**Product brief: optical fibre cleaver, hand-operated**

**Who and why**
- Installers who join fibre in homes, offices and street cabinets must cut the bare glass square before a fusion splice or a field connector.
- Many are new to the work. The result must not depend on how hard they press.

**Must fit**
- Glass of 0.125 mm, coated to 0.25 mm (IEC 60793-2) or buffered to 0.9 mm.
- Round cords of 2 and 3 mm (IEC 60794-2).
- Cleave lengths that splicers and connectors ask for: 8 to 20 mm from the end of the coating, read to 1 mm.

**Targets**
- End angle under 0.5°.
- At least 40,000 cleaves before the cutting part is replaced. The user renews a dull edge on site, with tools that stay with the product.
- No action needs more than 10 N from a finger.
- Closed, with moving pieces at either end of their travel: at most 75 × 75 mm in plan and 55 mm high.
- At most 300 g.

**Use**
- On a bench, or on a tray at a cabinet. Dry.
- No battery or mains.

**Business**
- 20,000 a year, sold in installers' kits.
- A cheap product: cost decides between solutions that work.

**Making**
- We assemble in house and have a general machine shop. Regular suppliers cover castings, forgings, extrusions, sheet metal, plastics, rubber, springs, heat treatment, finishes and catalogue parts.

**Design reasoning**

## What a square break demands

Glass breaks square if it is gripped on both sides, nicked at one point and then bent there. Grip, nick and bend must each come from the tool, since the hand varies. Sizes are in mm; heights are from the bench.

I put a disc blade under the fibre on a carriage that a finger pushes rearward. A lid carries the upper clamps and an anvil that bends the glass down on to the nick.

| Choice | Taken | Alternative | Why it loses |
|---|---|---|---|
| Edge | disc, 20 across, 16 positions at 3 heights | one fixed wedge | at about 1,000 cleaves an edge (estimate), 40,000 need 40 fresh edges |
| Guide | bought ball guide, size 7 | plain slide on a rail of the same width | 0.05 play across 7 rolls the blade, 10 away, by 0.07; it stands only 0.05 over the pads |
| Bend | spring anvil, released by a cam | finger presses the anvil | the hand sets force and moment |
| Lid catch | magnet | snap hook | 0.1 play in a hook lets the pads rise 0.1 × 24/43.6 = 0.055, a fifth of their squeeze |
| Blade return | opening the lid pushes it | return spring | the blade comes back while the clamps still hold the cut end 0.05 below its top |
| Body metal | aluminium | zinc | some 25 cm³ at 4 g/cm³ more adds 100 g: about 335 g |

## One stroke, four events

The fine groove and the cord groove lie 3.2 apart. The blade's centre starts 2.9 before the first, where its edge is 0.38 below the pads. It passes both, and runs 3.7 beyond the second before the cam's flat leaves the anvil's tab. The last 3.7 lets the anvil down the 30° ramp. The stroke is 2.9 + 3.2 + 3.7 + 3.7 = 13.5. The rail is 37 long, so the 22.5 block stays on it at both ends. One pin in a closed slot stops the carriage both ways.

The anvil's face ends 0.6 below the pads. Bending glass by 0.7 over the 10 gap between clamps takes 192 × 72,000 × 0.000012 × 0.7 / 10³ = 0.12 N. The spring gives 0.8 N there.

## Holding hundredths cheaply

Holder and lower clamps stand on one milled plane at 28.5. Each pad is moulded on its carrier, so one mould sets its height: 3.75 below the glass, 4.3 above. The lid's nose lands on the body and leaves 4.05 for the upper clamp, so the squeeze is 0.25 whatever the hand does, about 3.5 N on the right pair (estimate). Nose, deck and upper clamp seats stay as cast and painted; their tolerance shifts the squeeze and must be worked out before release.

Left pads 3 wide would touch the coating at a cleave length of 8. Above the carriers they are therefore 1 wide, next to the blade. The soft upper pad is 2.5 high, 1.5 of it narrow, so the left pair keeps about 3.5 × (2.5/3)/(1.5/1 + 1/3) = 1.6 N.

The blade's top is set 0.05 over the lower pads. Its bracket swings about the front screw. The rear screw, 18 away, has 0.6 of play each way, which moves the blade, halfway along, by 0.3 up or down.

In a 120° groove the centre sits r/sin 60° above the floor's lowest line. Where the groove is 0.2 deep, glass in a 0.25 coating runs 0.13 over the pads. A 0.9 buffer there would run 0.5 over them, so the groove ramps down to 0.6 toward the blade, which gives 0.11.

## A lid that holds, yet lifts easily

Moments about the hinge:
- Pads: (3.5 + 1.6) × 24 = 122 N mm.
- Lifted anvil: 1.3 × 20 = 26 N mm.
- Lid spring: 13 N mm.
- Magnet: 9.5 N (estimate) × 43.6 = 414 N mm, 2.6 times their sum.

After the cut the anvil no longer pushes, and the lid's weight about balances its spring. The nose lifts at (414 − 122)/47.3 = 6 N. A pin under the lid's rear starts 2.3 clear of the blade bracket, so pads and anvil rise before the blade moves. The lid returns the carriage by 12.7, and two magnets draw it the last 0.8.

## Pieces at 20,000 a year

Dies pay at this number, so cutting is kept to seats, bores and threads.

| Piece | Material | Process and what it asks |
|---|---|---|
| Body | aluminium A380 | die-cast with two slides, milled, painted; 1° outer draft, 0.3 stock on seats |
| Lid, carriage | zinc | die-cast, milled, tapped, painted; cored from the hidden side |
| Blade bracket | zinc | die-cast, machined, nickel plated for the cam |
| Clamp carriers | zinc | one die for all four, plated |
| Pads | NBR below, silicone above | transfer moulded on the carrier; the left ones have their own cavities |
| Anvil | brass C360 | milled, plated; 0.04 play a side |
| Anvil pad | NBR | cut from sheet |
| Holder, flap, side cover, lid cap | ABS | injection moulded; draft; holder, flap and cap cored from the hidden side |
| Flap presser | NBR | compression moulded |
| Scale, label | aluminium 5052 | laser cut, engraved and anodised; blanked |
| Keeper, catch plate | stainless 430 | blanked |
| Hinge shaft | stainless 303 | turned, slot and flat milled |
| Lock block | steel 11SMnPb30 | sawn, drilled, tapped, plated |
| Lid spring, anvil spring | spring steel; stainless 304 | coiled |

Bought: carbide blade, ball guide, flanged bushes, magnets, feet, pins, washers, screws and a 1.5 hex key; for the kit, a closed box for off-cuts, tweezers and safety glasses, none of them in the model yet. The key fits the blade, bracket and height screws and lies in a slot under the base.

## Assembly

1. Glue keeper and magnets into the body; press in the stop pin; stick on the feet.
2. Screw the rail to the carriage and the guide's block to the body.
3. Lower the bracket with its blade through the deck, screw it to the carriage, and fit the side cover.
4. Fit lower clamps, holder, scale, catch plate and flap. The clamps with narrow pads go at the left, here and in the lid, with the narrow face next to the blade.
5. Build the lid, set it over its spring, and push the shaft through into the lock block. Take out the side play and lock the shaft.
6. Raise the blade to a test fibre and make trial cleaves.

## Check against the brief

| Target | Verdict |
|---|---|
| 0.25, 0.9, 2 and 3 mm | met for the grooves, 1 and 3.2 wide; the presser's lips must fold over a 3 cord: to be tested |
| Cleave length 8 to 20, read to 1 | met in reach; the hold falls short near 20, and is otherwise to be tested. Ticks cover it. The left pads' faces end 6 from the blade, so at 8 the coating stops 8 − 6 = 2 short of them; the grip of these narrow pads is to be tested. A V-block that started 14.9 from the blade would miss a cord's buffer above 14. It starts at 20.9, flush with the holder's top where the presser's nose comes down, so a cord's jacket must end 21 or more from the blade. At 20 only 20.9 − 20 = 0.9 of a cord's buffer lies in it, and only 0.5 of a 0.9 buffer on the fine groove's deep floor. A buffer that follows the ramp aims the glass 0.4/5.5 × 20 = 1.45 low at the blade, so floor and V-block must start farther from the blade; then to be tested |
| End angle under 0.5° | to be tested |
| 40,000 cleaves | 16 × 3 × 1,000 = 48,000, estimate, but only if the blade clears the cut end at all 3 heights, which isn't shown; to be tested |
| Edge renewed on site | met: the stored key reaches the blade and bracket screws through the cover, and the height screw through the deck's slot with the lid open and the carriage forward |
| 10 N at most | lid 6 N, flap 6 × 14.6/17.7 = 5 N, estimates; the push is to be tested |
| Result independent of the hand | grip and bend are; the speed of the push is not: to be tested |
| 75 × 75 × 55 | met: 64.2 wide, 64 deep with the carriage forward, 50 high |
| 300 g | met: about 235 g |
| No power | met |
| Cheap | not costed |

Trade-offs I accept, and points still open:
- The detent holds the carriage with 0.7 N against its weight of about 0.65 N, so the tool must stand level.
- Opening the lid takes more than the tool weighs, so the other hand or a thumb holds the body.
- Open: the returning blade clears the cut end by only 0.06, and by less when it is set higher. A lift of 0.06, or the holder's moulding tolerance, can use that up. The lifts must be fixed, and the grooves raised to suit.
- Friction under the screws keeps the blade's settings, and a new height needs trial cleaves.
- The 1° draft is tight for aluminium; the caster has yet to agree to it.
- The guide has no added cover against dust. Its life at a street cabinet is open; if a trial shows wear, it needs a wiper.

Nothing on the tool collects the off-cuts, and glass splinters pierce skin and eyes. So the kit needs a closed box for them, tweezers to put them there, and safety glasses.

design.py (build123d, millimetres) builds the pieces and their assembly, and ends with product, the parts list, where each made piece names the folder of its shop programs. Its other words: bodies: what moves as one, the first standing still; joins: how the copies of a body hold; joints: a tree, each at 0 in the pose drawn; holds_by: the pair that keeps a setting, or hand, or load; stops: copies that meet at the end of a range; followers: pushed along until they touch; springs: their two ends; order: each copy with the way it comes from, and how far; show: about six seconds of the product at work; pushed: stays until it is moved on; yearly: how many are made in a year; spec: the ratings, loads, sizes and flows of such a product. Part 1 of 2:

FILE: design.py
"""Manual optical fibre cleaver. x runs along the fibre, y along the blade's stroke. Lid shut, carriage pushed in."""
from math import acos, atan2, cos, degrees, hypot, radians, sin, tan

from build123d import *


CUT = Mode.SUBTRACT
EDGE = 0.5  # chamfer on the castings' edges
M2_CLEAR, M2_WASHER = 2.4, (5, 2.2, 0.3)  # ISO 273 hole, ISO 7089 washer
PILOT = 0.15, 0.6  # under a reamed seat the pilot is so much narrower and deeper; the pin stops on the step
DRAFT, GAP = 1, 0.2  # the taper of moulded walls and the play between moulded pieces
CORE_DRAFT, ROOT, STOCK = 2, 0.8, 0.3  # in the die castings: the taper of pockets, their root radius, and the stock on cut faces


def rect(u, v, r=0):
    """The corners of a rectangle over the spans u and v, anticlockwise."""
    return [(u[0], v[0], r), (u[1], v[0], r), (u[1], v[1], r), (u[0], v[1], r)]


def span(middle, size):
    return middle - size / 2, middle + size / 2


def grown(ends, by):
    return ends[0] - by, ends[1] + by


def lean(depth, angle=DRAFT):
    return depth * tan(radians(angle))


# Body: its walls lean from the deck's underside, and base and deck thin out from the web
WIDTH, DEPTH, CORNER, SHELF_R = 55, 52, 2.5, 3
BASE_UNDER, BASE_TOP, DECK_UNDER, STEP_TOP, DECK_TOP = 0.5, 4.5, 24.7, 29.3, 30.5
WEB = (22.3, 35.3)
WEB_WALL, WEB_POCKET = (24.3, 27.3), rect((3.4, DEPTH - 3.4), (BASE_TOP, DECK_UNDER), 1.5)  # the web is cored from both sides
STEP_X, DECK_X, SHELF_X, SHELF_Y = 7.8, 19.7, -7, (11, 35.7)
NEUTRAL = (DECK_UNDER - BASE_UNDER) / 2  # the plans hold their sizes this far from the parting
BASE_PLAN = rect(grown((0, WIDTH), lean(NEUTRAL)), (0, DEPTH), CORNER)
STEP_PLAN = [(STEP_X, 0, SHELF_R), (WIDTH, 0, CORNER), (WIDTH, DEPTH, CORNER), (STEP_X, DEPTH, SHELF_R)]
RELIEF_X = 52.5  # the deck's right edge is arched from here on
RELIEF = [(1, DECK_UNDER - 1), (48, DECK_UNDER - 1), (48, DECK_UNDER), (44.5, DECK_UNDER, 5), (41, 26.5, 5), (8, 26.5, 5),
          (4.5, DECK_UNDER, 5), (1, DECK_UNDER)]
SEAT = 28.5  # one plane under holder and lower clamps
SLOT_X, SLOT_Y = (39.3, 47.7), (8, 42.5)  # the blade's slot
KEY_PATH, KEY_SLOT = [(50.2, 23), (4.5, 23, 2.5), (4.5, 37.7)], (2.5, 2)  # the ISO 2936 hex key lies under the base
KEY_TOP, KEY_MAGNET, DISC_MAGNET = BASE_UNDER + KEY_SLOT[1], (29, KEY_PATH[0][1]), (3, 2)
FINGER_AT, FINGER_D, FINGER_DEPTH = (8, 26.5), 12, 2.4  # room for a fingertip in the key's bend
FEET, FOOT_D, FOOT_H = [(x, y) for x in span(WIDTH / 2, 42) for y in span(DEPTH / 2, 39)], 8, 1.5
BLADE_SLOT = rect(SLOT_X, SLOT_Y, 2.7)

# Hinge
HINGE_Y, HINGE_Z, SHAFT_D, SHAFT_PLAY = 47, 33.2, 3, 0.03
LID_X, EAR_W, EAR_R, END_PLAY = (32, 54), 4.3, 4.4, 0.25  # the ears clear the lugs; the bushes' flanges locate the lid
EAR_GAP = grown(LID_X, -EAR_W)
LUG_X = grown(EAR_GAP, -END_PLAY)
LUGS, LUG_R = [(LUG_X[0] + 0.1, 39.1), (47, LUG_X[1] - 0.1)], 2.8
SCOOP_R, NOTCH_X, NOTCH_FLOOR = 5.2, 23.5, 27.4
SCOOP_Y, SCOOP_Z = HINGE_Y - SCOOP_R, HINGE_Z - SCOOP_R
SCOOP = [(SCOOP_Y, HINGE_Z + 1), (SCOOP_Y, SCOOP_Z, SCOOP_R), (DEPTH + 1, SCOOP_Z), (DEPTH + 1, HINGE_Z + 1)]
NOTCH = rect((NOTCH_X, LUG_X[0]), (SCOOP_Y + 0.4, DEPTH + 4), 2)
DECK_PLAN = [(DECK_X, 0, CORNER), (WIDTH, 0, CORNER), (WIDTH, DEPTH, CORNER), (DECK_X, DEPTH, CORNER), (DECK_X, SHELF_Y[1], SHELF_R),
             (SHELF_X, SHELF_Y[1], SHELF_R), (SHELF_X, SHELF_Y[0], SHELF_R), (DECK_X, SHELF_Y[0], SHELF_R)]
TAIL_STOP, TAIL_BED = 30.1, rect((LID_X[0], WIDTH + 2), (43.1, DEPTH + 2))  # it seats the spring's leg and stops the open lid's tail
BUSH_D, BUSH_L, FLANGE_D, FLANGE_T, WASHER_T = 4.5, 5, 7, 0.75, 0.5
HEAD_D, HEAD_H, HEAD_SLOT = 5, 1.7, (0.8, 0.85)
BLOCK_W, BLOCK_Z, LOCK_D, LOCK_L = 5, (-6.5, 2.5), 1.6, 2  # the lock block's foot and top, from the shaft's axis
HEAD_X, BLOCK_X = LID_X[1] + FLANGE_T + WASHER_T, LID_X[0] - FLANGE_T
BLOCK_AT, BLOCK_SEAT = (BLOCK_X - BLOCK_W / 2, HINGE_Y), HINGE_Z + BLOCK_Z[0] - 0.05
BLOCK_SLOT = rect(span(BLOCK_AT[0], BLOCK_W + 0.1), (42.8, DEPTH + 4), 1.6)  # the block's foot stands in it, and keeps the shaft still
SHAFT_L, JOURNAL_L = HEAD_X - BLOCK_X + BLOCK_W, HEAD_X - BLOCK_X - GAP
SPIGOT_D, SPIGOT_FLAT, SPIGOT_FLAT_L = 2, 0.8, 2.5  # the shaft's plain end; the head's slot turns its flat under the lock screw
COIL_X, COIL_R, COIL_WIRE, COIL_PITCH, COIL_SPLAY, COIL_FREE = 46.6, 2, 0.5, 0.52, 14, 125  # lid spring, 13 N mm shut and 5 open
COIL_WRAP = 7.5 * 360 - 2 * COIL_SPLAY

# Lid and cap; the lid's front and rear lean from the finger lip's edge
LID_UNDER, LID_TOP, LID_REAR, LID_MID = 36.3, 44.5, HINGE_Y + EAR_R, sum(LID_X) / 2
NOSE_Y, GRIP_Y, GRIP_Z, BLEND = (0.6, 6.2), -0.3, 41.5, 1.5
LIP_Y, LIP_TOP = (12.2, 13.6), 46.5
RIB_Y, RIB_PITCH, RIB_COUNT, GROOVE_W, GROOVE_D = 1.1, 1.72, 6, 1, 0.3
RIDGE_X, RIDGE_Y, RIDGE_R, RIDGE_GROOVE = span(LID_MID, 15), (44.1, LID_REAR - lean(LID_TOP - GRIP_Z)), 1.5, 47.3
TAIL_EDGE = [(LID_REAR, LID_TOP - 0.8), (LID_REAR - 0.8, LID_TOP)]  # the chamfer on both sides of the ridge
CAP_TOP, CAP_REAR, CAP_WALL = 50, 39, 1.5  # the raised face is a cap over the anvil's spring, with a seam
CAP_SIDE = [(CAP_REAR, LID_TOP), (36.2, CAP_TOP), (14.2, CAP_TOP), (13, 48.3), (LIP_Y[0], LIP_TOP + GAP),
            (LIP_Y[1] + GAP, LIP_TOP + GAP), (LIP_Y[1] + GAP, LID_TOP)]
LABEL_X, LABEL_Y, LABEL_T, LABEL_NOTCH, LABEL_R = span(LID_MID, 18.3), (15.6, 34.9), 0.3, 3.3, (1, 0.6)
CAP_CEILING = CAP_TOP - LABEL_T - CAP_WALL
TOP_SCREW, TOP_SCREW_Z, TOP_SCREW_R = (LID_MID, 35.3), 47.8, 2.3
MAGNET, MAGNET_Y, KEEPER = (15, 3, 5), sum(NOSE_Y) / 2, (18, 4, 1.5)  # the lid's catch pulls about 9.5 N
MAGNET_TOP, KEEPER_UNDER = DECK_TOP + MAGNET[2] + 0.15, DECK_TOP - KEEPER[2] - 0.1  # both lie sunk, with room for their glue
MAGNET_SEAT = rect(span(LID_MID, MAGNET[0] + 3), span(MAGNET_Y, MAGNET[1] + 0.4), 1.6)
KEEPER_SEAT = rect(span(LID_MID, KEEPER[0] + 0.5), span(MAGNET_Y, KEEPER[1] + 0.5), 1.7)
KEEPER_PLAN = rect(span(0, KEEPER[0]), span(0, KEEPER[1]), 1.5)
TAPPED, TOP_SCREW_CORE = 5.5, 2.8  # depth of the M2 threads in the lid, and the cored hole under the top screw's
TAIL = LID_REAR - lean(GRIP_Z - LID_UNDER) - HINGE_Y, LID_UNDER - HINGE_Z  # the edge that lands on the deck, from the hinge
LID_OPEN = round(degrees(acos((TAIL_STOP - HINGE_Z) / hypot(*TAIL)) - atan2(*TAIL)), 1)
# Pockets under the lid leave a skin, its side walls, a sleeve for the anvil, and bosses for the screws, the spring and the return pin
LID_CEILING, (INNER_LEFT, INNER_RIGHT) = 42, grown(LID_X, -2)
LID_CORES = [[(*corner, 1.2) for corner in corners] for corners in (
    [(INNER_LEFT, 8), (INNER_RIGHT, 8), (INNER_RIGHT, 13.8), (47.8, 13.8), (47.8, 16.7), (39.2, 16.7), (39.2, 13.8), (INNER_LEFT, 13.8)],
    [(INNER_LEFT, 18.2), (38.7, 18.2), (38.7, 27.8), (INNER_LEFT, 27.8)],
    [(48.3, 18.2), (INNER_RIGHT, 18.2), (INNER_RIGHT, 27.8), (48.3, 27.8)],
    [(INNER_LEFT, 32.2), (40.6, 32.2), (40.6, 46.4), (36.6, 46.4), (36.6, 40.8), (INNER_LEFT, 40.8)],
    [(45.4, 32.2), (INNER_RIGHT, 32.2), (INNER_RIGHT, 40.8), (49.4, 40.8), (49.4, 49.4), (43.6, 49.4), (43.6, 38), (45.4, 35)])]
NOSE_CORES = [rect(span(x, 6.8), span(MAGNET_Y, 2.4), 1) for x in span(LID_MID, 9)]  # over the magnet


def lid_plan(front):
    (x0, x1), c = LID_X, 1
    return [(x0 + c, front), (x1 - c, front), (x1, front + c), (x1, LID_REAR - EDGE), (x1 - EDGE, LID_REAR),
            (x0 + EDGE, LID_REAR), (x0, LID_REAR - EDGE), (x0, front + c)]


# Blade and clamps
# Each pad is moulded on its carrier, so the mould alone sets the height from the carrier's foot to the pad's face.
# The lower pads are 80 Shore A; the upper ones, 40 Shore A, are squeezed by CLAMP_SQUEEZE with about 3.5 N at the right and 1.6 N at the left.
# The left pads' faces are only LEFT_FACE wide, next to the blade, and stay clear of the coating at a cleave length of 8.
FIBRE_Y, PAD, LEFT_FACE, PAD_TOP, CLAMP_SQUEEZE = 23, (3, 6.4), 1, 32.25, 0.25
LOWER_CLAMP_H, UPPER_CLAMP_H = PAD_TOP - SEAT, LID_UNDER - PAD_TOP + CLAMP_SQUEEZE
BLADE_X, BLADE_Y, BLADE_D, BLADE_T, BLADE_BORE, BLADE_BEVEL, BLADE_RISE = 43.5, 32, 20, 2, 4, 30, 0.05
BLADE_Z = PAD_TOP + BLADE_RISE - BLADE_D / 2
BLADE_FLAT = BLADE_D / 2 - BLADE_T / 2 / tan(radians(BLADE_BEVEL))
CLAMP_X, CLAMP_PITCH = span(BLADE_X, 13), 14
CLAMP_SCREWS = [(x, y) for x in CLAMP_X for y in span(FIBRE_Y, CLAMP_PITCH)]
CARRIER_W, CARRIER_FOOT, CARRIER_BED, CARRIER_TOP, CARRIER_L = 4, 1, 1.8, 2.8, 9.4
CLAMP_BED, BED_R = (span(BLADE_X, 17.6), span(FIBRE_Y, 20)), 2.7

# Anvil
ANVIL_X, ANVIL_Y, ANVIL_R, ANVIL_RIM, ANVIL_PLAY = span(BLADE_X, 6), (18.5, 29.5), 1.6, 0.8, 0.04
ANVIL_PAD, ANVIL_PAD_T, ANVIL_DIP, ANVIL_LIFT, ANVIL_TRAVEL = (3, 7), 1.5, 0.6, 1.4, 2.4
ANVIL_BED = PAD_TOP - ANVIL_DIP + ANVIL_PAD_T
ANVIL_FOOT, ANVIL_HEAD = ANVIL_BED - 0.5, CAP_CEILING - ANVIL_TRAVEL
ANVIL_STEM, ANVIL_GUIDE, ANVIL_COLLAR = (rect(grown(ANVIL_X, by), grown(ANVIL_Y, by), ANVIL_R + by) for by in (0, ANVIL_PLAY, ANVIL_RIM))
ANVIL_PAD_PLAN = rect(span(0, ANVIL_PAD[0]), span(0, ANVIL_PAD[1]), 1.3)
ANVIL_POCKET = rect(span(BLADE_X, ANVIL_PAD[0] + GAP), span(FIBRE_Y, ANVIL_PAD[1] + GAP), 1.4)
CAM_TOP, CAM_Y, CAM_RAMP, CAM_SLOPE = 31.3, (30.6, 42), 4.2, 30
TAB_X, TAB_Y, TAB_R, TAB_TIP = (ANVIL_X[0], 41.7), 26.9, 1, CAM_TOP - ANVIL_LIFT
SPRING_AT, SPRING_FOOT, SPRING_D, SPRING_WIRE, SPRING_FREE = (LID_MID, 25), 37, 2.6, 0.3, 13.5

# Carriage and cover; the carriage widens by its draft toward the web
STROKE, THROW = 13.5, 12.7  # the lid returns the carriage by THROW, and the detent draws it on to its stop
CARRIAGE_X, CARRIAGE_Y, CARRIAGE_MID, CARRIAGE_H, COVER_X = (36, 49), (2, 56), 13.5, 17, 51.6
CARRIAGE_Z = span(CARRIAGE_MID, CARRIAGE_H)
DISH_Z, DISH_DEPTH = span(CARRIAGE_MID, 15.2), 1
DISH = [(COVER_X + 3, DISH_Z[1]), (38.2, DISH_Z[1], 2.3), (37, CARRIAGE_MID, 20), (38.2, DISH_Z[0], 2.3), (COVER_X + 3, DISH_Z[0])]
COVER_SCREWS, COVER_TAPPED = [(6.6, CARRIAGE_MID), (52.8, CARRIAGE_MID)], 6.2
WALL_X, BAY_Y, BAY_FLOOR, BAY_SILL = 39.8, (9.2, 50.3), 7, 17.5  # the bay for the bracket is cored round the cover's bosses
BAY_BOSS, BAY_EAVE, BAY_ENDS, BAY_STEP = span(CARRIAGE_MID, 5), 20, (5, 54), 8.3
BAY = [(BAY_Y[0], CARRIAGE_Z[1] + 4, 1.2), (BAY_Y[0], BAY_EAVE, 0.8), (BAY_ENDS[0], BAY_EAVE, 1.2), (BAY_ENDS[0], BAY_BOSS[1], 1.2),
       (BAY_Y[0], BAY_BOSS[1], 2.4), (BAY_Y[0], BAY_BOSS[0], 2.4), (BAY_ENDS[0], BAY_BOSS[0], 1.2), (BAY_ENDS[0], BAY_FLOOR, 1.2),
       (BAY_Y[1] - 1.8, BAY_FLOOR, 2), (BAY_Y[1], BAY_STEP, 2), (BAY_ENDS[1], BAY_STEP, 1.2), (BAY_ENDS[1], BAY_BOSS[0], 1.2),
       (BAY_Y[1], BAY_BOSS[0], 2.4), (BAY_Y[1], BAY_SILL, 1), (CARRIAGE_Y[1] + 4, BAY_SILL, 1.2), (CARRIAGE_Y[1] + 4, CARRIAGE_Z[1] + 4, 1.2)]
FLAT_HEAD_D, FLAT_RIM, FLAT_HEAD_H = 4.7, 0.4, 1.5  # ISO 7046 M2.5
LOCK_SCREWS, ACCESS_D = [(y, 11.6) for y in span(BLADE_Y, 18)], 4.6
WAVE_RISE, WAVE_RUN, WAVE_R, WAVE_W, WAVE_DEPTH = 11.8, 13.6, 8, 1.3, 0.5
STOP_PIN, STOP_D, STOP_X = (9.5, 7.8), 2.5, (31.7, 37.7)  # one pin ends the stroke both ways
STOP_BOSS = [(*corner[:2], r) for corner, r in zip(rect(span(STOP_PIN[0], 5), (BASE_TOP - 1, STOP_PIN[1] + 2.5)), (0, 0, 2.4, 2.4))]
STOP_SLOT = rect(grown((STOP_PIN[0], STOP_PIN[0] + STROKE), STOP_D / 2 + lean(STOP_X[1] - CARRIAGE_X[0], CORE_DRAFT)), span(STOP_PIN[1], 3.4), 1)
# Detent: a magnet in the carriage stops DETENT_LEAD short of one in the base, which pulls it forward with 0.7 N
DETENT, DETENT_AT, DETENT_LEAD = (5, 2), (sum(CARRIAGE_X) / 2, 52.7), 2
DETENT_BASE_AT, DETENT_TOPS = (DETENT_AT[0], DETENT_AT[1] - STROKE - DETENT_LEAD), (BASE_TOP - 1.1, CARRIAGE_Z[0] + DETENT[1])

# Size 7 miniature ball guide: the rail runs with the carriage, the block sits in the web
GUIDE_Z, GUIDE_X, GUIDE_Y, GUIDE_BLOCK, GUIDE_TAPPED = 14.7, CARRIAGE_X[0] - 8, 29, (6.5, 22.5, 17), 2.5
RAIL_Y, RAIL_H, RAIL_W, RAIL_PITCH, RAIL_GRIP = (17.5, 54.5), 4.8, 7, 15, 2.5
GUIDE_SCREWS = [(y, z) for y in span(GUIDE_Y, 8) for z in span(GUIDE_Z, 12)]
RAIL_SCREWS = [(y, GUIDE_Z) for y in span(sum(RAIL_Y) / 2, RAIL_PITCH)]
GUIDE_PAD_Y, GUIDE_PAD_Z, GUIDE_LEDGE_X = span(GUIDE_Y, 20), span(GUIDE_Z, GUIDE_BLOCK[2]), 32  # a pad, and a ledge that is the block's datum
RAIL_LEDGE_Y, RAIL_LEDGE_Z, RAIL_LEDGE_X = (20, 48), (GUIDE_Z + RAIL_W / 2, GUIDE_Z + 4.7), CARRIAGE_X[0] - 0.8  # the rail's datum on the carriage
RAIL_GATE, RAIL_GATE_X = rect(span(DEPTH - 2, 8), span(GUIDE_Z, 9), 1.5), 30.7  # the rail passes the web's rear flange

# Return pin and blade bracket
RETURN_AT, RETURN_D, RETURN_SEAT, RETURN_Z = (41.1, 49.6), 2, 2.03, (18.5, 42.5)  # set with retaining compound
RETURN_PLAY = 0.3  # behind the pin of the shut lid, at the narrow foot of its drafted slot
RETURN_END = RETURN_AT[1] + RETURN_D / 2 + RETURN_PLAY + lean(DECK_TOP - DECK_UNDER, CORE_DRAFT)
RETURN_SLOT = rect(span(RETURN_AT[0], 3.6), (SLOT_Y[1] - 4, RETURN_END), 1.6)
RETURN_TIP = RETURN_AT[1] - 0.4 * RETURN_D - HINGE_Y, HINGE_Z - RETURN_Z[0]  # behind and under the hinge
PUSH_Y = round(HINGE_Y + RETURN_TIP[0] * cos(radians(LID_OPEN)) - RETURN_TIP[1] * sin(radians(LID_OPEN)) + THROW, 1)  # the face that it pushes
BLADE_SEAT, BLADE_PAD_D, BOSS_D, BOSS_H = BLADE_X - BLADE_T / 2, 12, BLADE_BORE - 0.03, 1.7
BRACKET_X, BRACKET_FOOT = (WALL_X, BLADE_SEAT - GAP), 8.5
LOCK_HOLES = (2.2, 3.2)  # the bracket swings about the front screw, and sets the blade 0.3 up or down
JACK_X, JACK_Y, JACK_TOP, JACK_AT, JACK_D = 47.3, (43.7, 48.7), 12.8, (44.6, 46.2), 3  # the height screw takes the stored key
JACK, JACK_TIP = rect(JACK_Y, (BRACKET_FOOT, JACK_TOP), 0.5), BAY_FLOOR + lean(CARRIAGE_X[1] - JACK_AT[0] + 1, CORE_DRAFT)
BRACKET = [(19.5, BRACKET_FOOT, 1.5), (JACK_Y[1], BRACKET_FOOT, 0.5), (JACK_Y[1], 13.5, 3), (PUSH_Y, 17, 4), (PUSH_Y, 28.5, 0.5),
           (CAM_Y[1] + 2.5, 28.5, 2.5), (CAM_Y[1], CAM_TOP, 1), (CAM_Y[0], CAM_TOP, 1),
           (CAM_Y[0] - CAM_RAMP, CAM_TOP - CAM_RAMP * tan(radians(CAM_SLOPE)), 1), (19.5, 14.5, 3)]

# Fibre holder: one groove for fibre coated to 0.25 (IEC 60793-2) or buffered to 0.9, one for cords of 2 to 3 (IEC 60794-2)
HOLDER_Y, HOLDER_TOP, HOLDER_PART, HOLDER_END = span(FIBRE_Y, 15.2), 32.5, 31.4, 34.3
HOLDER_BED = HOLDER_Y[0] - GAP, HOLDER_Y[1]  # the holder is set against the rear wall, square to the stroke
# The fine groove's shallow V holds a 0.25 fibre straight and level. Under the flap it ramps down to the depth for a 0.9 buffer, which the presser's nose
# lays on that floor. Either glass runs level 0.1 over the lower pads, so its cleaved end stands clear of the returning blade
(FINE_Y, CORD_Y), FINE_W, FINE_DEPTHS, FINE_SLOPE, FINE_RAMP = span(FIBRE_Y, 3.2), 1, (0.2, 0.6), 30, (17.5, 23)
CORD_W, CORD_DEPTH, CORD_FLOOR = 3.2, 1.4, 1.3
# The jacket ends before this V-block, and its buffer lies in a second fine groove; the block is flush under the presser's nose, and raised over VEE_X
VEE_START, VEE_X, VEE_TOP = 22.6, (28.6, 33.2), 33.5
HOLDER_PLAN = [(SHELF_X, HOLDER_Y[0], 1), (HOLDER_END, HOLDER_Y[0]), (HOLDER_END, 27.5), (30, 27.5), (30, HOLDER_Y[1], 1), (SHELF_X, HOLDER_Y[1], 1)]
LEDGE_FRONT, RIM_TOP, LEDGE_BEVEL = [(21.3, 14.1, 0.7), (26.9, 14.1), (29.1, 12), (38.2, 12)], 32.9, 0.6  # the scale's ledge, with a raised rim
RIM_BACK = [(38.2, 13), (29.5, 13), (27.3, 15.1)]
LEDGE_PLAN = [*LEDGE_FRONT, (LEDGE_FRONT[-1][0], 13.8), (HOLDER_END, 13.8), (HOLDER_END, 15.6), (LEDGE_FRONT[0][0], 15.6)]
RIM_PLAN = [*LEDGE_FRONT, *RIM_BACK, (LEDGE_FRONT[0][0], RIM_BACK[-1][1])]

SCALE_T, SCALE_PLAY = 0.5, 0.1  # the scale is a plate that lies flush in this seat; its end passes over a clamp's screw
SCALE_SEAT = [(*corner, 0.3) for corner in (*RIM_BACK, (22.8, RIM_BACK[-1][1]), (22.8, 19), (HOLDER_END, 19), (HOLDER_END, 16.6), (RIM_BACK[0][0], 16.6))]
PANELS = [rect((-6, 2.6), (17.4, 20.4), 0.5), rect((-6, 1.4), (26.8, 29.7), 0.5)]
GUIDE_EAR_X, GUIDE_EAR_FOOT, GUIDE_EAR_TOP, FUNNEL_Y = (4.5, 7.2), 3.3, 34.3, (19.3, 19.9)
FENCE_W = 1.2  # ears and fences are thick enough to fill, and the grooves stand that much apart
TICK_ROWS, TICK_W, TICK_L, TICK_DEPTH = [(range(10, 21), 18.6), (range(6, 11), 16.2)], 0.5, (1.5, 2), 0.3  # distances from the blade, and their y

HOLDER_SCREWS, HOLDER_BOSS, HOLDER_BOSS_D = [(12.5, 28.3), (19, 28.3)], 33, 4
HOLDER_CORES, HOLDER_CEILING = [((-5.7, 33), (16.7, 22)), ((-5.7, 9.5), (26.8, 29.3)), ((22, 28.7), (26.8, 29.3)), ((29.8, 33), (23.2, 26.2)),
                                 ((23.8, 28.6), (23.2, 25.6))], 30.7
FLAP_MID, FLAP_W, KNUCKLE_W, FLAP_LUGS_W = 15.8, 15, 11.8, 19.4
FLAP_X, KNUCKLE_X = span(FLAP_MID, FLAP_W), span(FLAP_MID, KNUCKLE_W)
PIN_Y, PIN_Z, PIN_D, PIN_L, KNUCKLE_R = 32.4, 34.8, 1.5, 18, 1.8
KNUCKLE_BORE, GUSSET_Y, FLAP_STOP_Y, FLAP_STOP = PIN_D + GAP, 28.6, 35.3, 34.1
FLAP_UNDER, FLAP_PART, FLAP_CEILING, FLAP_TOP, PANEL_TOP = 34, 35.9, 36.7, 38.1, 38.8
SHOULDER, FLAP_LIP_X, FLAP_LIP_Y = (PIN_Y - 2, 36.5), span(FLAP_MID, 11.4), (14.7, 16, 18)
FLAP_OPEN = round(degrees(atan2(PIN_Y - SHOULDER[0], SHOULDER[1] - PIN_Z) + acos((FLAP_STOP - PIN_Z) / hypot(PIN_Y - SHOULDER[0], SHOULDER[1] - PIN_Z))))
FLAP_TOP_Y, PANEL_Y = (17.3, 28.5), (19.6, 29.2)
FLUTE_PITCH, FLUTE_W, FLUTE_DEPTH = 6.5, 1.3, 0.25
WINDOW_PITCH, WINDOW_W, WINDOW_Y = 9.2, 2.8, (25.5, 27.1)
NICK_Y, NICK_PITCH, NICK_COUNT, NICK_L, NICK_W = 30.4, 0.9, 3, 7.2, 0.5
FLAP_HOLLOW = rect(span(FLAP_MID, 12.4), (20.4, SHOULDER[0]), 0.3)
CATCH_PLAN, CATCH_T = rect((FLAP_X[0], 22.8), (HOLDER_Y[0], 19.4), 0.8), FLAP_UNDER - HOLDER_TOP
FLAP_MAGNETS = [(FLAP_MID + i * 4.4, 17.8) for i in (-1, 0, 1)]  # together they pull about 6 N
PRESSER_X, PRESSER_Y, PRESSER_BACK, SIGHTS = span(FLAP_MID, 12), (20.7, 26.1), 35.5, [(21.8, 0.5), (24.6, 1.1)]
PRESSER_END, PRESSER_UNDER, PRESSER_SKIRT = 26, 34.3, 33.1  # the nose clears the thickest cord, and its skirt the buffer
PRESSER_ROOM, FENCE_X, FENCE_TOP = grown(PRESSER_Y, GAP), (FLAP_X[1] + GAP, 25.4), 34.4
# A 0.25 fibre stands 0.12 proud of a sunk bed; a rib presses it with 1 N, and a 0.9 buffer with 3 N; the nose's rib reaches the buffer only
GRIP_RIB, GRIP_BED, GRIP_BITE, NOSE_RIB = span(FINE_Y, 1.4), HOLDER_TOP - 0.05, 0.3, 32.7
LIP_W, LIP_T, LIP_TIP, LIP_PITCH, LIP_COUNT = 2.4, 1.2, 32.6, 3.6, 3  # lips bite 0.5 on a 2 cord, and fold into the room over a 3 cord


def outline(corners):
    """A sketch through corners (u, v) or (u, v, radius)."""
    area = sum(a[0] * b[1] - a[1] * b[0] for a, b in zip(corners, corners[1:] + corners[:1]))
    with BuildSketch() as sketch:
        Polygon(*[c[:2] for c in (corners if area > 0 else corners[::-1])], align=None)
        for u, v, *radius in corners:
            if any(radius):
                fillet(sketch.vertices().sort_by_distance((u, v))[0], radius[0])
    return sketch.sketch


def plan(corners, z0, z1, mode=Mode.ADD, taper=0):
    """Extrudes an outline in x, y from z0 to z1."""
    return extrude(Plane.XY.offset(z0) * outline(corners), z1 - z0, taper=taper, mode=mode)


def side(corners, x0, x1, mode=Mode.ADD, taper=0):
    """Extrudes an outline in y, z from x0 to x1."""
    return extrude(Plane.YZ.offset(x0) * outline(corners), x1 - x0, taper=taper, mode=mode)


def holes(plane, points, d, depth):
    """Holes from a plane, against its normal."""
    with Locations(plane), Locations(*points):
        Cylinder(d / 2, depth, align=(Align.CENTER, Align.CENTER, Align.MAX), mode=CUT)


def pin_seat(plane, at, d, depth):
    holes(plane, [at], d, depth)
    holes(plane, [at], d - PILOT[0], depth + PILOT[1])


def top_edges(part):
    return part.faces().sort_by(Axis.Z)[-1].edges()


def drafted(plane, corners, depth, angle=DRAFT, root=0, neutral=0):
    """A prism that narrows from a plane on, against its normal if depth is negative; root rounds its far end."""
    with BuildPart() as prism:
        extrude(outline(corners), abs(depth))
        draft(prism.faces().filter_by(Axis.Z, reverse=True), Plane.XY.offset(neutral), angle)
        if root:
            fillet(top_edges(prism), root)
    return plane * (prism.part if depth > 0 else prism.part.mirror(Plane.XY))


def core(plane, corners, depth, root=ROOT):
    """The steel that forms a cast pocket."""
    return drafted(plane, corners, depth, CORE_DRAFT, root)


def core_pin(at, d, depth):
    """The steel that forms a cast hole: d across at the place "at", and wider from there down to depth."""
    with BuildPart() as pin, Locations(at):
        Cone(d / 2 + lean(depth, CORE_DRAFT), d / 2, depth, align=(Align.CENTER, Align.CENTER, Align.MAX))
    return pin.part


def channel(way, skirt=0):
    """The room between base and deck, left (-1) or right (1) of the web; skirt lowers its floor."""
    section = rect(grown((0, DEPTH), 4), grown((BASE_TOP - skirt, DECK_UNDER), lean(WIDTH)))
    return drafted(Plane.YZ.offset(WEB[way > 0] + way * WIDTH), section, -way * WIDTH)


def web_cores():
    """What the body's left and right slides form beyond the channels."""
    faces = [Plane.YZ.offset(x) for x in WEB]
    pockets = [core(face, WEB_POCKET, wall - x) for face, wall, x in zip(faces, WEB_WALL, WEB)]
    with BuildPart() as bevel:
        corner = [(WEB[0] + x, y - lean(NEUTRAL)) for x, y in ((0, -EDGE), (2 * EDGE, -EDGE), (0, EDGE))]
        extrude(Plane.XY.offset(DECK_UNDER) * outline(corner), DECK_UNDER - BASE_TOP, dir=(0, lean(1), -1))
    arch = core(Plane.YZ.offset(WIDTH + 1), RELIEF, RELIEF_X - WIDTH - 1, 0)
    return [pockets[0], bevel.part], [pockets[1], core(faces[1], RAIL_GATE, RAIL_GATE_X - WEB[1]), arch]


def body_casting():
    parting, deck, wall = Plane.XY.offset(DECK_UNDER), Plane.XY.offset(DECK_TOP), Plane.YZ.offset(WEB_WALL[1])
    with BuildPart() as body:
        add(drafted(parting, BASE_PLAN, BASE_UNDER - DECK_UNDER, neutral=NEUTRAL))
        with BuildPart() as plate:
            add(drafted(parting, DECK_PLAN, DECK_TOP - DECK_UNDER, neutral=NEUTRAL))
            add(core(deck, NOTCH, NOTCH_FLOOR - DECK_TOP), mode=CUT)
            chamfer(top_edges(plate), EDGE)
        with BuildPart() as steps:
            add(drafted(parting, STEP_PLAN, STEP_TOP - DECK_UNDER, neutral=NEUTRAL))
            chamfer(top_edges(steps), EDGE)
            split(bisect_by=Plane.YZ.offset(DECK_X + CORNER), keep=Keep.BOTTOM)
        add([channel(-1), channel(1)], mode=CUT)
        chamfer(body.edges().filter_by_position(Axis.Z, BASE_TOP - 1, BASE_TOP - 0.01), EDGE)
        # web: pockets, the guide's pad and ledge, and the stop pin's boss
        for cores in web_cores():
            add(cores, mode=CUT)
        add(drafted(wall, rect(GUIDE_PAD_Y, (BASE_TOP - 1, GUIDE_PAD_Z[1]), 2), GUIDE_X + STOCK - WEB_WALL[1], CORE_DRAFT))
        add(drafted(wall, rect(grown(GUIDE_PAD_Y, -1), (BASE_TOP - 1, GUIDE_PAD_Z[0] + STOCK + 0.1), 0.8), GUIDE_LEDGE_X - WEB_WALL[1]))
        add(drafted(wall, STOP_BOSS, WEB[1] - WEB_WALL[1]))
        # hinge: the scoop for the right ear, the bed for spring and tail, and the lugs
        with BuildPart(mode=CUT):
            side(SCOOP, LUG_X[1], WIDTH + 1)
            add(core(deck, rect((LUG_X[1], WIDTH + 2), (SCOOP_Y - 2, DEPTH + 2)), DECK_UNDER - DECK_TOP, 0), mode=Mode.INTERSECT)
        add(core(deck, TAIL_BED, TAIL_STOP - DECK_TOP, 0), mode=CUT)
        for x in LUGS:
            with BuildPart() as lug:
                add(drafted(Plane.XY.offset(TAIL_STOP), rect(x, span(HINGE_Y, 2 * LUG_R)), HINGE_Z + LUG_R - TAIL_STOP))
                fillet(top_edges(lug).filter_by(Axis.X), LUG_R - 0.1)
        # deck: the beds with their stock, the slots and the keeper's seat
        for x, y in ((SHELF_X - 3, BLADE_X), HOLDER_BED), CLAMP_BED:
            add(core(deck, rect(grown(x, -STOCK), grown(y, -STOCK), BED_R - STOCK), SEAT + STOCK - DECK_TOP, 0), mode=CUT)
        add([core(deck, slot, DECK_UNDER - DECK_TOP, 0) for slot in (BLADE_SLOT, RETURN_SLOT)], mode=CUT)
        add(core(deck, KEEPER_SEAT, KEEPER_UNDER - DECK_TOP, 0), mode=CUT)
        # underside: the hex key's slot, finger room and magnet, the detent's magnet and the feet
        with BuildPart(mode=CUT) as slot:
            with BuildSketch(Plane.XY.offset(BASE_UNDER)):
                with BuildLine():
                    FilletPolyline(*[p[:2] for p in KEY_PATH], radius=KEY_PATH[1][2])
                    offset(amount=KEY_SLOT[0] / 2, side=Side.BOTH)
                make_face()
            extrude(amount=KEY_SLOT[1], dir=(0, 0, 1))
            draft(slot.faces().filter_by(Axis.Z, reverse=True), Plane.XY.offset(BASE_UNDER), CORE_DRAFT)
            fillet(top_edges(slot), EDGE)
        for points, d, z in (([FINGER_AT], FINGER_D, BASE_UNDER + FINGER_DEPTH), ([KEY_MAGNET], DISC_MAGNET[0] + 0.1, KEY_TOP + DISC_MAGNET[1]),
                             ([DETENT_BASE_AT], DETENT[0] + 0.1, DETENT_TOPS[0]), (FEET, FOOT_D + GAP, FOOT_H)):
            add([core_pin((*at, z), d, z) for at in points], mode=CUT)
    return body.part


def make_body():
    with BuildPart() as body:
        add(body_casting())
        # deck: beds, tapped holes, the lock block's slot and the hinge's bore
        plan(rect((SHELF_X - 1, BLADE_X), HOLDER_BED), SEAT, DECK_TOP, CUT)
        plan(rect(*CLAMP_BED, BED_R), SEAT, DECK_TOP, CUT)
        holes(Plane.XY.offset(SEAT), CLAMP_SCREWS + HOLDER_SCREWS, 2, SEAT - DECK_UNDER)
        plan(BLOCK_SLOT, BLOCK_SEAT, DECK_TOP, CUT)
        holes(Plane.YZ.offset(WIDTH), [(HINGE_Y, HINGE_Z)], SHAFT_D, WIDTH)
        # web: the guide's seat and the stop pin's hole
        side(rect(grown(GUIDE_PAD_Y, 1), GUIDE_PAD_Z), GUIDE_X, WEB[1], CUT)
        holes(Plane.YZ.offset(GUIDE_X), GUIDE_SCREWS, 2.6, GUIDE_X - WEB[0])
        pin_seat(Plane.YZ.offset(WEB[1]), STOP_PIN, STOP_D - 0.02, WEB[1] - STOP_X[0])
    return body.part


def lid_half(front, z):
    """The lid's plan from its parting to z; slides form the flat sides, and the ends have draft."""
    with BuildPart() as half:
        plan(lid_plan(front), GRIP_Z, z)
        draft([f for f in half.faces() if abs(f.normal_at().Y) > 0.5], Plane((0, 0, GRIP_Z), z_dir=(0, 0, z - GRIP_Z)), DRAFT)
    return half.part


def guide_core():
    return core(Plane.XY.offset(LID_UNDER), rect(grown(ANVIL_X, -STOCK), grown(ANVIL_Y, -STOCK), ANVIL_R), LID_TOP - LID_UNDER, 0)


def lid_casting():
    under, ear_foot, ear_y = Plane.XY.offset(LID_UNDER), HINGE_Z - EAR_R, (HINGE_Y - EAR_R, HINGE_Y + TAIL[0])
    with BuildPart() as lid:
        add(lid_half(GRIP_Y, LID_TOP))
        chamfer([e for e in top_edges(lid) if e.center().Y < HINGE_Y], EDGE)
        with BuildPart():  # nose and ears
            add(lid_half(NOSE_Y[0], ear_foot))
            tip = grown(ear_y, -lean(LID_UNDER - ear_foot, CORE_DRAFT))
            side([(0, DECK_TOP), (NOSE_Y[1], DECK_TOP), (NOSE_Y[1] + lean(LID_UNDER - DECK_TOP, CORE_DRAFT), LID_UNDER, BLEND), (ear_y[0], LID_UNDER, ROOT),
                  *[(y, ear_foot, EAR_R - GAP) for y in tip], (ear_y[1], LID_UNDER), (DEPTH, LID_UNDER), (DEPTH, GRIP_Z), (0, GRIP_Z)], *LID_X, Mode.INTERSECT)
            gap = grown(EAR_GAP, lean(LID_UNDER - ear_foot, CORE_DRAFT))
            add(core(Plane.XY.offset(ear_foot), rect(gap, (CAP_REAR, DEPTH + 2)), LID_UNDER - ear_foot, 0), mode=CUT)
        with BuildPart() as lip:  # the cap's seat, with the blend in front of it
            y0, foot = LIP_Y[0] - BLEND - 0.2, grown(LIP_Y, lean(LIP_TOP - LID_TOP, CORE_DRAFT))
            side([(y0, GRIP_Z), (CAP_REAR, GRIP_Z), (CAP_REAR, LID_TOP), (foot[1], LID_TOP), (LIP_Y[1], LIP_TOP),
                  (LIP_Y[0], LIP_TOP), (foot[0], LID_TOP, BLEND), (y0, LID_TOP)], *LID_X)
            chamfer([e for e in lip.edges().filter_by(Plane.YZ) if e.center().Y < LIP_Y[0] + 0.1 and e.center().Z > LID_TOP - 0.1], EDGE)
        for x in (LID_X[0], RIDGE_X[0]), (RIDGE_X[1], LID_X[1]):
            side([*TAIL_EDGE, (LID_REAR, LID_TOP)], *x, CUT)
        with BuildPart() as ridge:
            add(drafted(Plane.XY.offset(LID_TOP), rect(RIDGE_X, RIDGE_Y), LIP_TOP - LID_TOP, CORE_DRAFT))
            fillet(top_edges(ridge).filter_by(Axis.X), RIDGE_R)
        for y, z in (RIDGE_GROOVE, LIP_TOP), *[(RIB_Y + i * RIB_PITCH, LID_TOP) for i in range(RIB_COUNT)]:
            add(drafted(Plane.XY.offset(z), rect(grown(LID_X, 1), span(y, GROOVE_W)), -GROOVE_D, 5 * CORE_DRAFT), mode=CUT)
        add([guide_core(), *[core(under, corners, LID_CEILING - LID_UNDER) for corners in LID_CORES]], mode=CUT)
        add(core(Plane.XY.offset(DECK_TOP), MAGNET_SEAT, MAGNET_TOP - DECK_TOP, 0), mode=CUT)
        add([core(Plane.XY.offset(MAGNET_TOP), corners, LID_CEILING - MAGNET_TOP - 1, ROOT / 2) for corners in NOSE_CORES], mode=CUT)
        add(core_pin((*TOP_SCREW, LID_TOP - TAPPED), TOP_SCREW_CORE, TAPPED), mode=CUT)
    return lid.part


def make_lid():
    with BuildPart() as lid:
        add(lid_casting())
        plan(ANVIL_GUIDE, LID_UNDER, LID_TOP, CUT)
        holes(Plane.YZ.offset(LID_X[1]), [(HINGE_Y, HINGE_Z)], BUSH_D, WIDTH)
        holes(Plane.XY.offset(LID_TOP), [TOP_SCREW], 2, TAPPED)
        holes(Plane.XY.offset(LID_UNDER + TAPPED), CLAMP_SCREWS, 2, TAPPED)
        pin_seat(Plane((*RETURN_AT, LID_UNDER), z_dir=(0, 0, -1)), (0, 0), RETURN_SEAT, RETURN_Z[1] - LID_UNDER)
    return lid.part


def label_outline(gap=0):
    with BuildSketch() as label:
        add(outline(rect(grown(LABEL_X, gap), grown(LABEL_Y, gap), LABEL_R[0] + gap)))
        with Locations(TOP_SCREW):
            Circle(LABEL_NOTCH - gap, mode=CUT)
        fillet(label.vertices().sort_by_distance(TOP_SCREW)[:2], LABEL_R[1] + gap)
    return label.sketch

def make_cap():
    with BuildPart() as cap:
        side(CAP_SIDE, *LID_X)
        draft(cap.faces().filter_by(Axis.X), Plane.XY.offset(LID_TOP), DRAFT)
        rim = [e for e in cap.edges() if abs(e.center().X - LID_MID) > 5 and e.center().Z > LIP_TOP + 0.5 and e.center().Y < TOP_SCREW[1]]
        chamfer(rim, EDGE)
        extrude(Plane.XY.offset(CAP_TOP) * label_outline(0.15), -LABEL_T, mode=CUT)
        x, y = TOP_SCREW
        with BuildSketch(Plane.XY.offset(TOP_SCREW_Z)), Locations((x, y + 3)):
            SlotCenterToCenter(6, 2 * TOP_SCREW_R, rotation=90)
        extrude(amount=CAP_TOP - TOP_SCREW_Z, taper=-DRAFT, mode=CUT)
        holes(Plane.XY.offset(TOP_SCREW_Z), [TOP_SCREW], M2_CLEAR, TOP_SCREW_Z - LID_TOP)
        # the hollow round the anvil's head, and the peg for its spring
        x0, x1, y0, boss = LID_X[0] + CAP_WALL, LID_X[1] - CAP_WALL, LIP_Y[1] + CAP_WALL, TOP_SCREW_R + CAP_WALL
        hollow = [(x0, y0), (x1, y0), (x1, y), (x + boss, y), (x + boss, y - boss), (x - boss, y - boss), (x - boss, y), (x0, y)]
        plan([(*corner, 1) for corner in hollow], LID_TOP, CAP_CEILING, CUT, 2 * DRAFT)
        with Locations((*SPRING_AT, CAP_CEILING - 0.6)):
            Cone(0.7, 0.8, 1.2)
    return cap.part


def make_label():
    with BuildPart() as label:
        extrude(label_outline(), LABEL_T)
    return label.part

def make_anvil():
    with BuildPart() as anvil:
        plan(ANVIL_STEM, ANVIL_FOOT, LID_TOP)
        plan(ANVIL_COLLAR, LID_TOP, ANVIL_HEAD)
        side(rect(span(TAB_Y, 2 * TAB_R), (TAB_TIP + TAB_R, ANVIL_FOOT)), *TAB_X)
        with BuildSketch(Plane.YZ.offset(TAB_X[0])), Locations((TAB_Y, TAB_TIP + TAB_R)):
            Circle(TAB_R)
        extrude(amount=TAB_X[1] - TAB_X[0])
        plan(ANVIL_POCKET, ANVIL_FOOT, ANVIL_BED, CUT)
        holes(Plane.XY.offset(ANVIL_HEAD), [SPRING_AT], SPRING_D + 2 * GAP, ANVIL_HEAD - SPRING_FOOT)
    return anvil.part


def detent_core():
    return core_pin((*DETENT_AT, DETENT_TOPS[1]), DETENT[0] + 0.1, CARRIAGE_H)


def carriage_casting():
    back, (y0, _), x1 = CARRIAGE_X[0] - STOCK, CARRIAGE_Y, CARRIAGE_X[1]
    parting = Plane.YZ.offset(back)
    with BuildPart() as carriage:
        add(drafted(parting, rect(grown(CARRIAGE_Y, lean(x1 - back)), grown(CARRIAGE_Z, lean(x1 - back))), x1 - back))
        add(drafted(parting, rect(grown(RAIL_LEDGE_Y, STOCK), grown(RAIL_LEDGE_Z, STOCK)), RAIL_LEDGE_X - back, CORE_DRAFT))
        add(core(Plane.YZ.offset(x1), BAY, WALL_X - x1, ROOT / 2), mode=CUT)
        add(core(parting, STOP_SLOT, STOP_X[1] + ROOT / 2 - back, ROOT / 2), mode=CUT)
        add(drafted(Plane.XZ.offset(-y0), DISH, -DISH_DEPTH, 45).rotate(Axis((x1, y0, 0), (0, 0, 1)), DRAFT), mode=CUT)
        add(detent_core(), mode=CUT)
    return carriage.part


def make_carriage():
    with BuildPart() as carriage:
        add(carriage_casting())
        split(bisect_by=Plane.YZ.offset(CARRIAGE_X[0]))
        side(rect(RAIL_LEDGE_Y, RAIL_LEDGE_Z), RAIL_LEDGE_X, CARRIAGE_X[0])
        holes(Plane.YZ.offset(WALL_X), LOCK_SCREWS + RAIL_SCREWS, 2, WALL_X - CARRIAGE_X[0])
        holes(Plane.YZ.offset(CARRIAGE_X[1]), COVER_SCREWS, 2.5, COVER_TAPPED)
    return carriage.part


def make_cover():
    (y0, y1), (z0, z1), (d0, d1) = CARRIAGE_Y, CARRIAGE_Z, DISH_Z
    with BuildPart() as cover:
        side([(y0, z0), (y1, z0, 1.2), (y1, z1, 1.2), (y0, z1), (y0, d1), (y0 + DISH_DEPTH, d1 - DISH_DEPTH),
              (y0 + DISH_DEPTH, d0 + DISH_DEPTH), (y0, d0)], CARRIAGE_X[1], COVER_X, taper=DRAFT)
        face = Plane.YZ.offset(COVER_X)
        for way in 1, -1:  # two crossing grooves
            (za, zb), (ya, yb) = span(CARRIAGE_MID, way * WAVE_RISE), span(BLADE_Y, WAVE_RUN)
            with BuildSketch(face):
                with BuildLine():
                    FilletPolyline((y0 - 1, za), (ya, za), (yb, zb), (y1 + 1, zb), radius=WAVE_R)
                    offset(amount=WAVE_W / 2, side=Side.BOTH)
                make_face()
            extrude(amount=WAVE_DEPTH, dir=(-1, 0, 0), mode=CUT)
        with BuildSketch(face), Locations(*LOCK_SCREWS, (BLADE_Y, BLADE_Z)):  # the key reaches the lock screws and the blade's screw
            Circle(ACCESS_D / 2)
        extrude(amount=CARRIAGE_X[1] - COVER_X, taper=DRAFT, mode=CUT)
        holes(face, COVER_SCREWS, FLAT_HEAD_D + 0.1, FLAT_RIM)
        with Locations(face.offset(-FLAT_RIM)), Locations(*COVER_SCREWS):
            CounterSinkHole(1.35, FLAT_HEAD_D / 2, counter_sink_angle=90)
    return cover.part


def bracket_casting():
    back, face = Plane.YZ.offset(WALL_X), Plane.YZ.offset(BRACKET_X[1])
    with BuildPart() as bracket:
        add([drafted(back, BRACKET, BRACKET_X[1] - WALL_X), drafted(back, JACK, JACK_X - WALL_X)])
        for d, x in (BLADE_PAD_D, BLADE_SEAT + STOCK), (BOSS_D + 2 * STOCK, BLADE_SEAT + BOSS_H):
            with BuildSketch(face), Locations((BLADE_Y, BLADE_Z)):
                Circle(d / 2 + lean(x - BRACKET_X[1], CORE_DRAFT))
            extrude(amount=x - BRACKET_X[1], taper=CORE_DRAFT)
        add([left(WALL_X, *at) * core_pin((0, 0, 0), d, BRACKET_X[1] - WALL_X) for at, d in zip(LOCK_SCREWS, LOCK_HOLES)], mode=CUT)
    return bracket.part


def make_bracket():
    with BuildPart() as bracket:
        add(bracket_casting())
        with BuildSketch(Plane.YZ.offset(BLADE_SEAT)), Locations((BLADE_Y, BLADE_Z)):
            Circle(BLADE_PAD_D / 2 + 1)
            Circle(BOSS_D / 2, mode=CUT)
        extrude(amount=BOSS_H, mode=CUT)
        holes(Plane.YZ.offset(JACK_X), [(BLADE_Y, BLADE_Z)], 2.5, JACK_X - WALL_X)
        holes(Plane.XY.offset(JACK_TOP), [JACK_AT], JACK_D, JACK_TOP - BRACKET_FOOT)
    return bracket.part


def pad_section(height):
    """A pad in y, z, from the carrier's foot; it fills the notch between the carrier's horns."""
    half = [(PAD[1] / 2, CARRIER_BED), (PAD[1] / 2 + 0.05, CARRIER_TOP), (PAD[1] / 2, height)]
    return half + [(-y, z) for y, z in half[::-1]]


def make_carrier():
    with BuildPart() as carrier:
        with BuildSketch():
            SlotCenterToCenter(CLAMP_PITCH, CARRIER_W, rotation=90)
        extrude(amount=CARRIER_FOOT)
        plan(rect(span(0, CARRIER_W), span(0, CARRIER_L)), CARRIER_FOOT, CARRIER_TOP, taper=DRAFT)
        side(pad_section(LOWER_CLAMP_H), *span(0, CARRIER_W), CUT)
        holes(Plane.XY.offset(CARRIER_FOOT), [(0, y) for y in span(0, CLAMP_PITCH)], 2.2, CARRIER_FOOT)
    return carrier.part


def make_pad(height, face=PAD[0]):
    """A pad; a narrower face keeps its right side, and the root in the carrier keeps its width."""
    with BuildPart() as pad:
        side(pad_section(height), *span(0, PAD[0]))
        if face < PAD[0]:
            plan(rect((-PAD[0], PAD[0] / 2 - face), (-PAD[1], PAD[1])), CARRIER_TOP, height, CUT)
    return pad.part


def make_lower_pad():
    return make_pad(LOWER_CLAMP_H)


def make_upper_pad():
    return make_pad(UPPER_CLAMP_H)


def make_left_lower_pad():
    return make_pad(LOWER_CLAMP_H, LEFT_FACE)


def make_left_upper_pad():
    return make_pad(UPPER_CLAMP_H, LEFT_FACE)


def make_anvil_pad():
    with BuildPart() as pad:
        plan(ANVIL_PAD_PLAN, 0, ANVIL_PAD_T)
    return pad.part


def make_keeper():
    with BuildPart() as keeper:
        plan(KEEPER_PLAN, 0, KEEPER[2])
    return keeper.part


def make_catch_plate():
    with BuildPart() as plate:
        plan(CATCH_PLAN, 0, CATCH_T)
    return plate.part


def make_shaft():
    r, tip = (SHAFT_D - SHAFT_PLAY) / 2, (SPIGOT_D - SHAFT_PLAY) / 2
    with BuildPart() as shaft:
        with BuildSketch(Plane.XZ):
            Polygon((0, -SHAFT_L), (tip - 0.3, -SHAFT_L), (tip, 0.3 - SHAFT_L), (tip, -JOURNAL_L), (r - 0.3, -JOURNAL_L), (r, 0.3 - JOURNAL_L),
                    (r, 0), (HEAD_D / 2, 0), (HEAD_D / 2, HEAD_H - 0.4), (HEAD_D / 2 - 0.4, HEAD_H), (0, HEAD_H), align=None)
        revolve()
        with Locations((0, 0, HEAD_H)):
            Box(HEAD_D + 1, HEAD_SLOT[0], 2 * HEAD_SLOT[1], mode=CUT)
        plan(rect(span(0, SHAFT_D), (SPIGOT_FLAT, SHAFT_D)), *span(BLOCK_W / 2 - SHAFT_L, SPIGOT_FLAT_L), CUT)
    return shaft.part


def make_lock_block():
    with BuildPart() as block:
        plan(rect(span(0, BLOCK_W), span(0, BLOCK_W)), *BLOCK_Z)
        holes(Plane.YZ.offset(BLOCK_W / 2), [(0, 0)], SPIGOT_D, BLOCK_W)
        holes(Plane.XY.offset(BLOCK_Z[1]), [(0, 0)], LOCK_D, BLOCK_Z[1])
    return block.part


def coil_path():
    """The lid spring's wire: a leg in the deck's seat, the coils round the shaft, a leg under the lid."""
    a = radians(COIL_SPLAY)
    legs = [(reach - (COIL_R + COIL_WIRE / 2) * cos(a)) / sin(a) for reach in (HINGE_Z - TAIL_STOP, LID_UNDER - HINGE_Z)]
    helix = Edge.make_helix(COIL_PITCH, COIL_PITCH * COIL_WRAP / 360, COIL_R, lefthand=True)
    coil = Plane((0, 0, 0), x_dir=(0, sin(a), -cos(a)), z_dir=(-1, 0, 0)) * helix
    tips = [coil @ end + Vector(0, -cos(a), way * sin(a)) * leg for end, way, leg in zip((0, 1), (-1, 1), legs)]
    return Edge.make_line(tips[0], coil @ 0), coil, Edge.make_line(coil @ 1, tips[1])


def make_lid_spring():
    path = Wire(coil_path())
    with BuildPart() as spring:
        with BuildSketch(Plane(path @ 0, z_dir=path % 0)):
            Circle(COIL_WIRE / 2)
        sweep(path=path, is_frenet=True)
    return spring.part


def make_anvil_spring():
    with BuildPart() as spring:
        with BuildSketch():
            Circle(SPRING_D / 2)
            Circle(SPRING_D / 2 - SPRING_WIRE, mode=CUT)
        extrude(amount=CAP_CEILING - SPRING_FOOT)
    return spring.part


def fine_groove(y, depth):
    """The groove's floor: a shallow V, on whose flanks the coating seats."""
    (y0, y1), apex = span(y, FINE_W), HOLDER_TOP - depth
    knee = apex + lean(FINE_W / 2, FINE_SLOPE)
    return [(y0, knee), (y, apex), (y1, knee)]
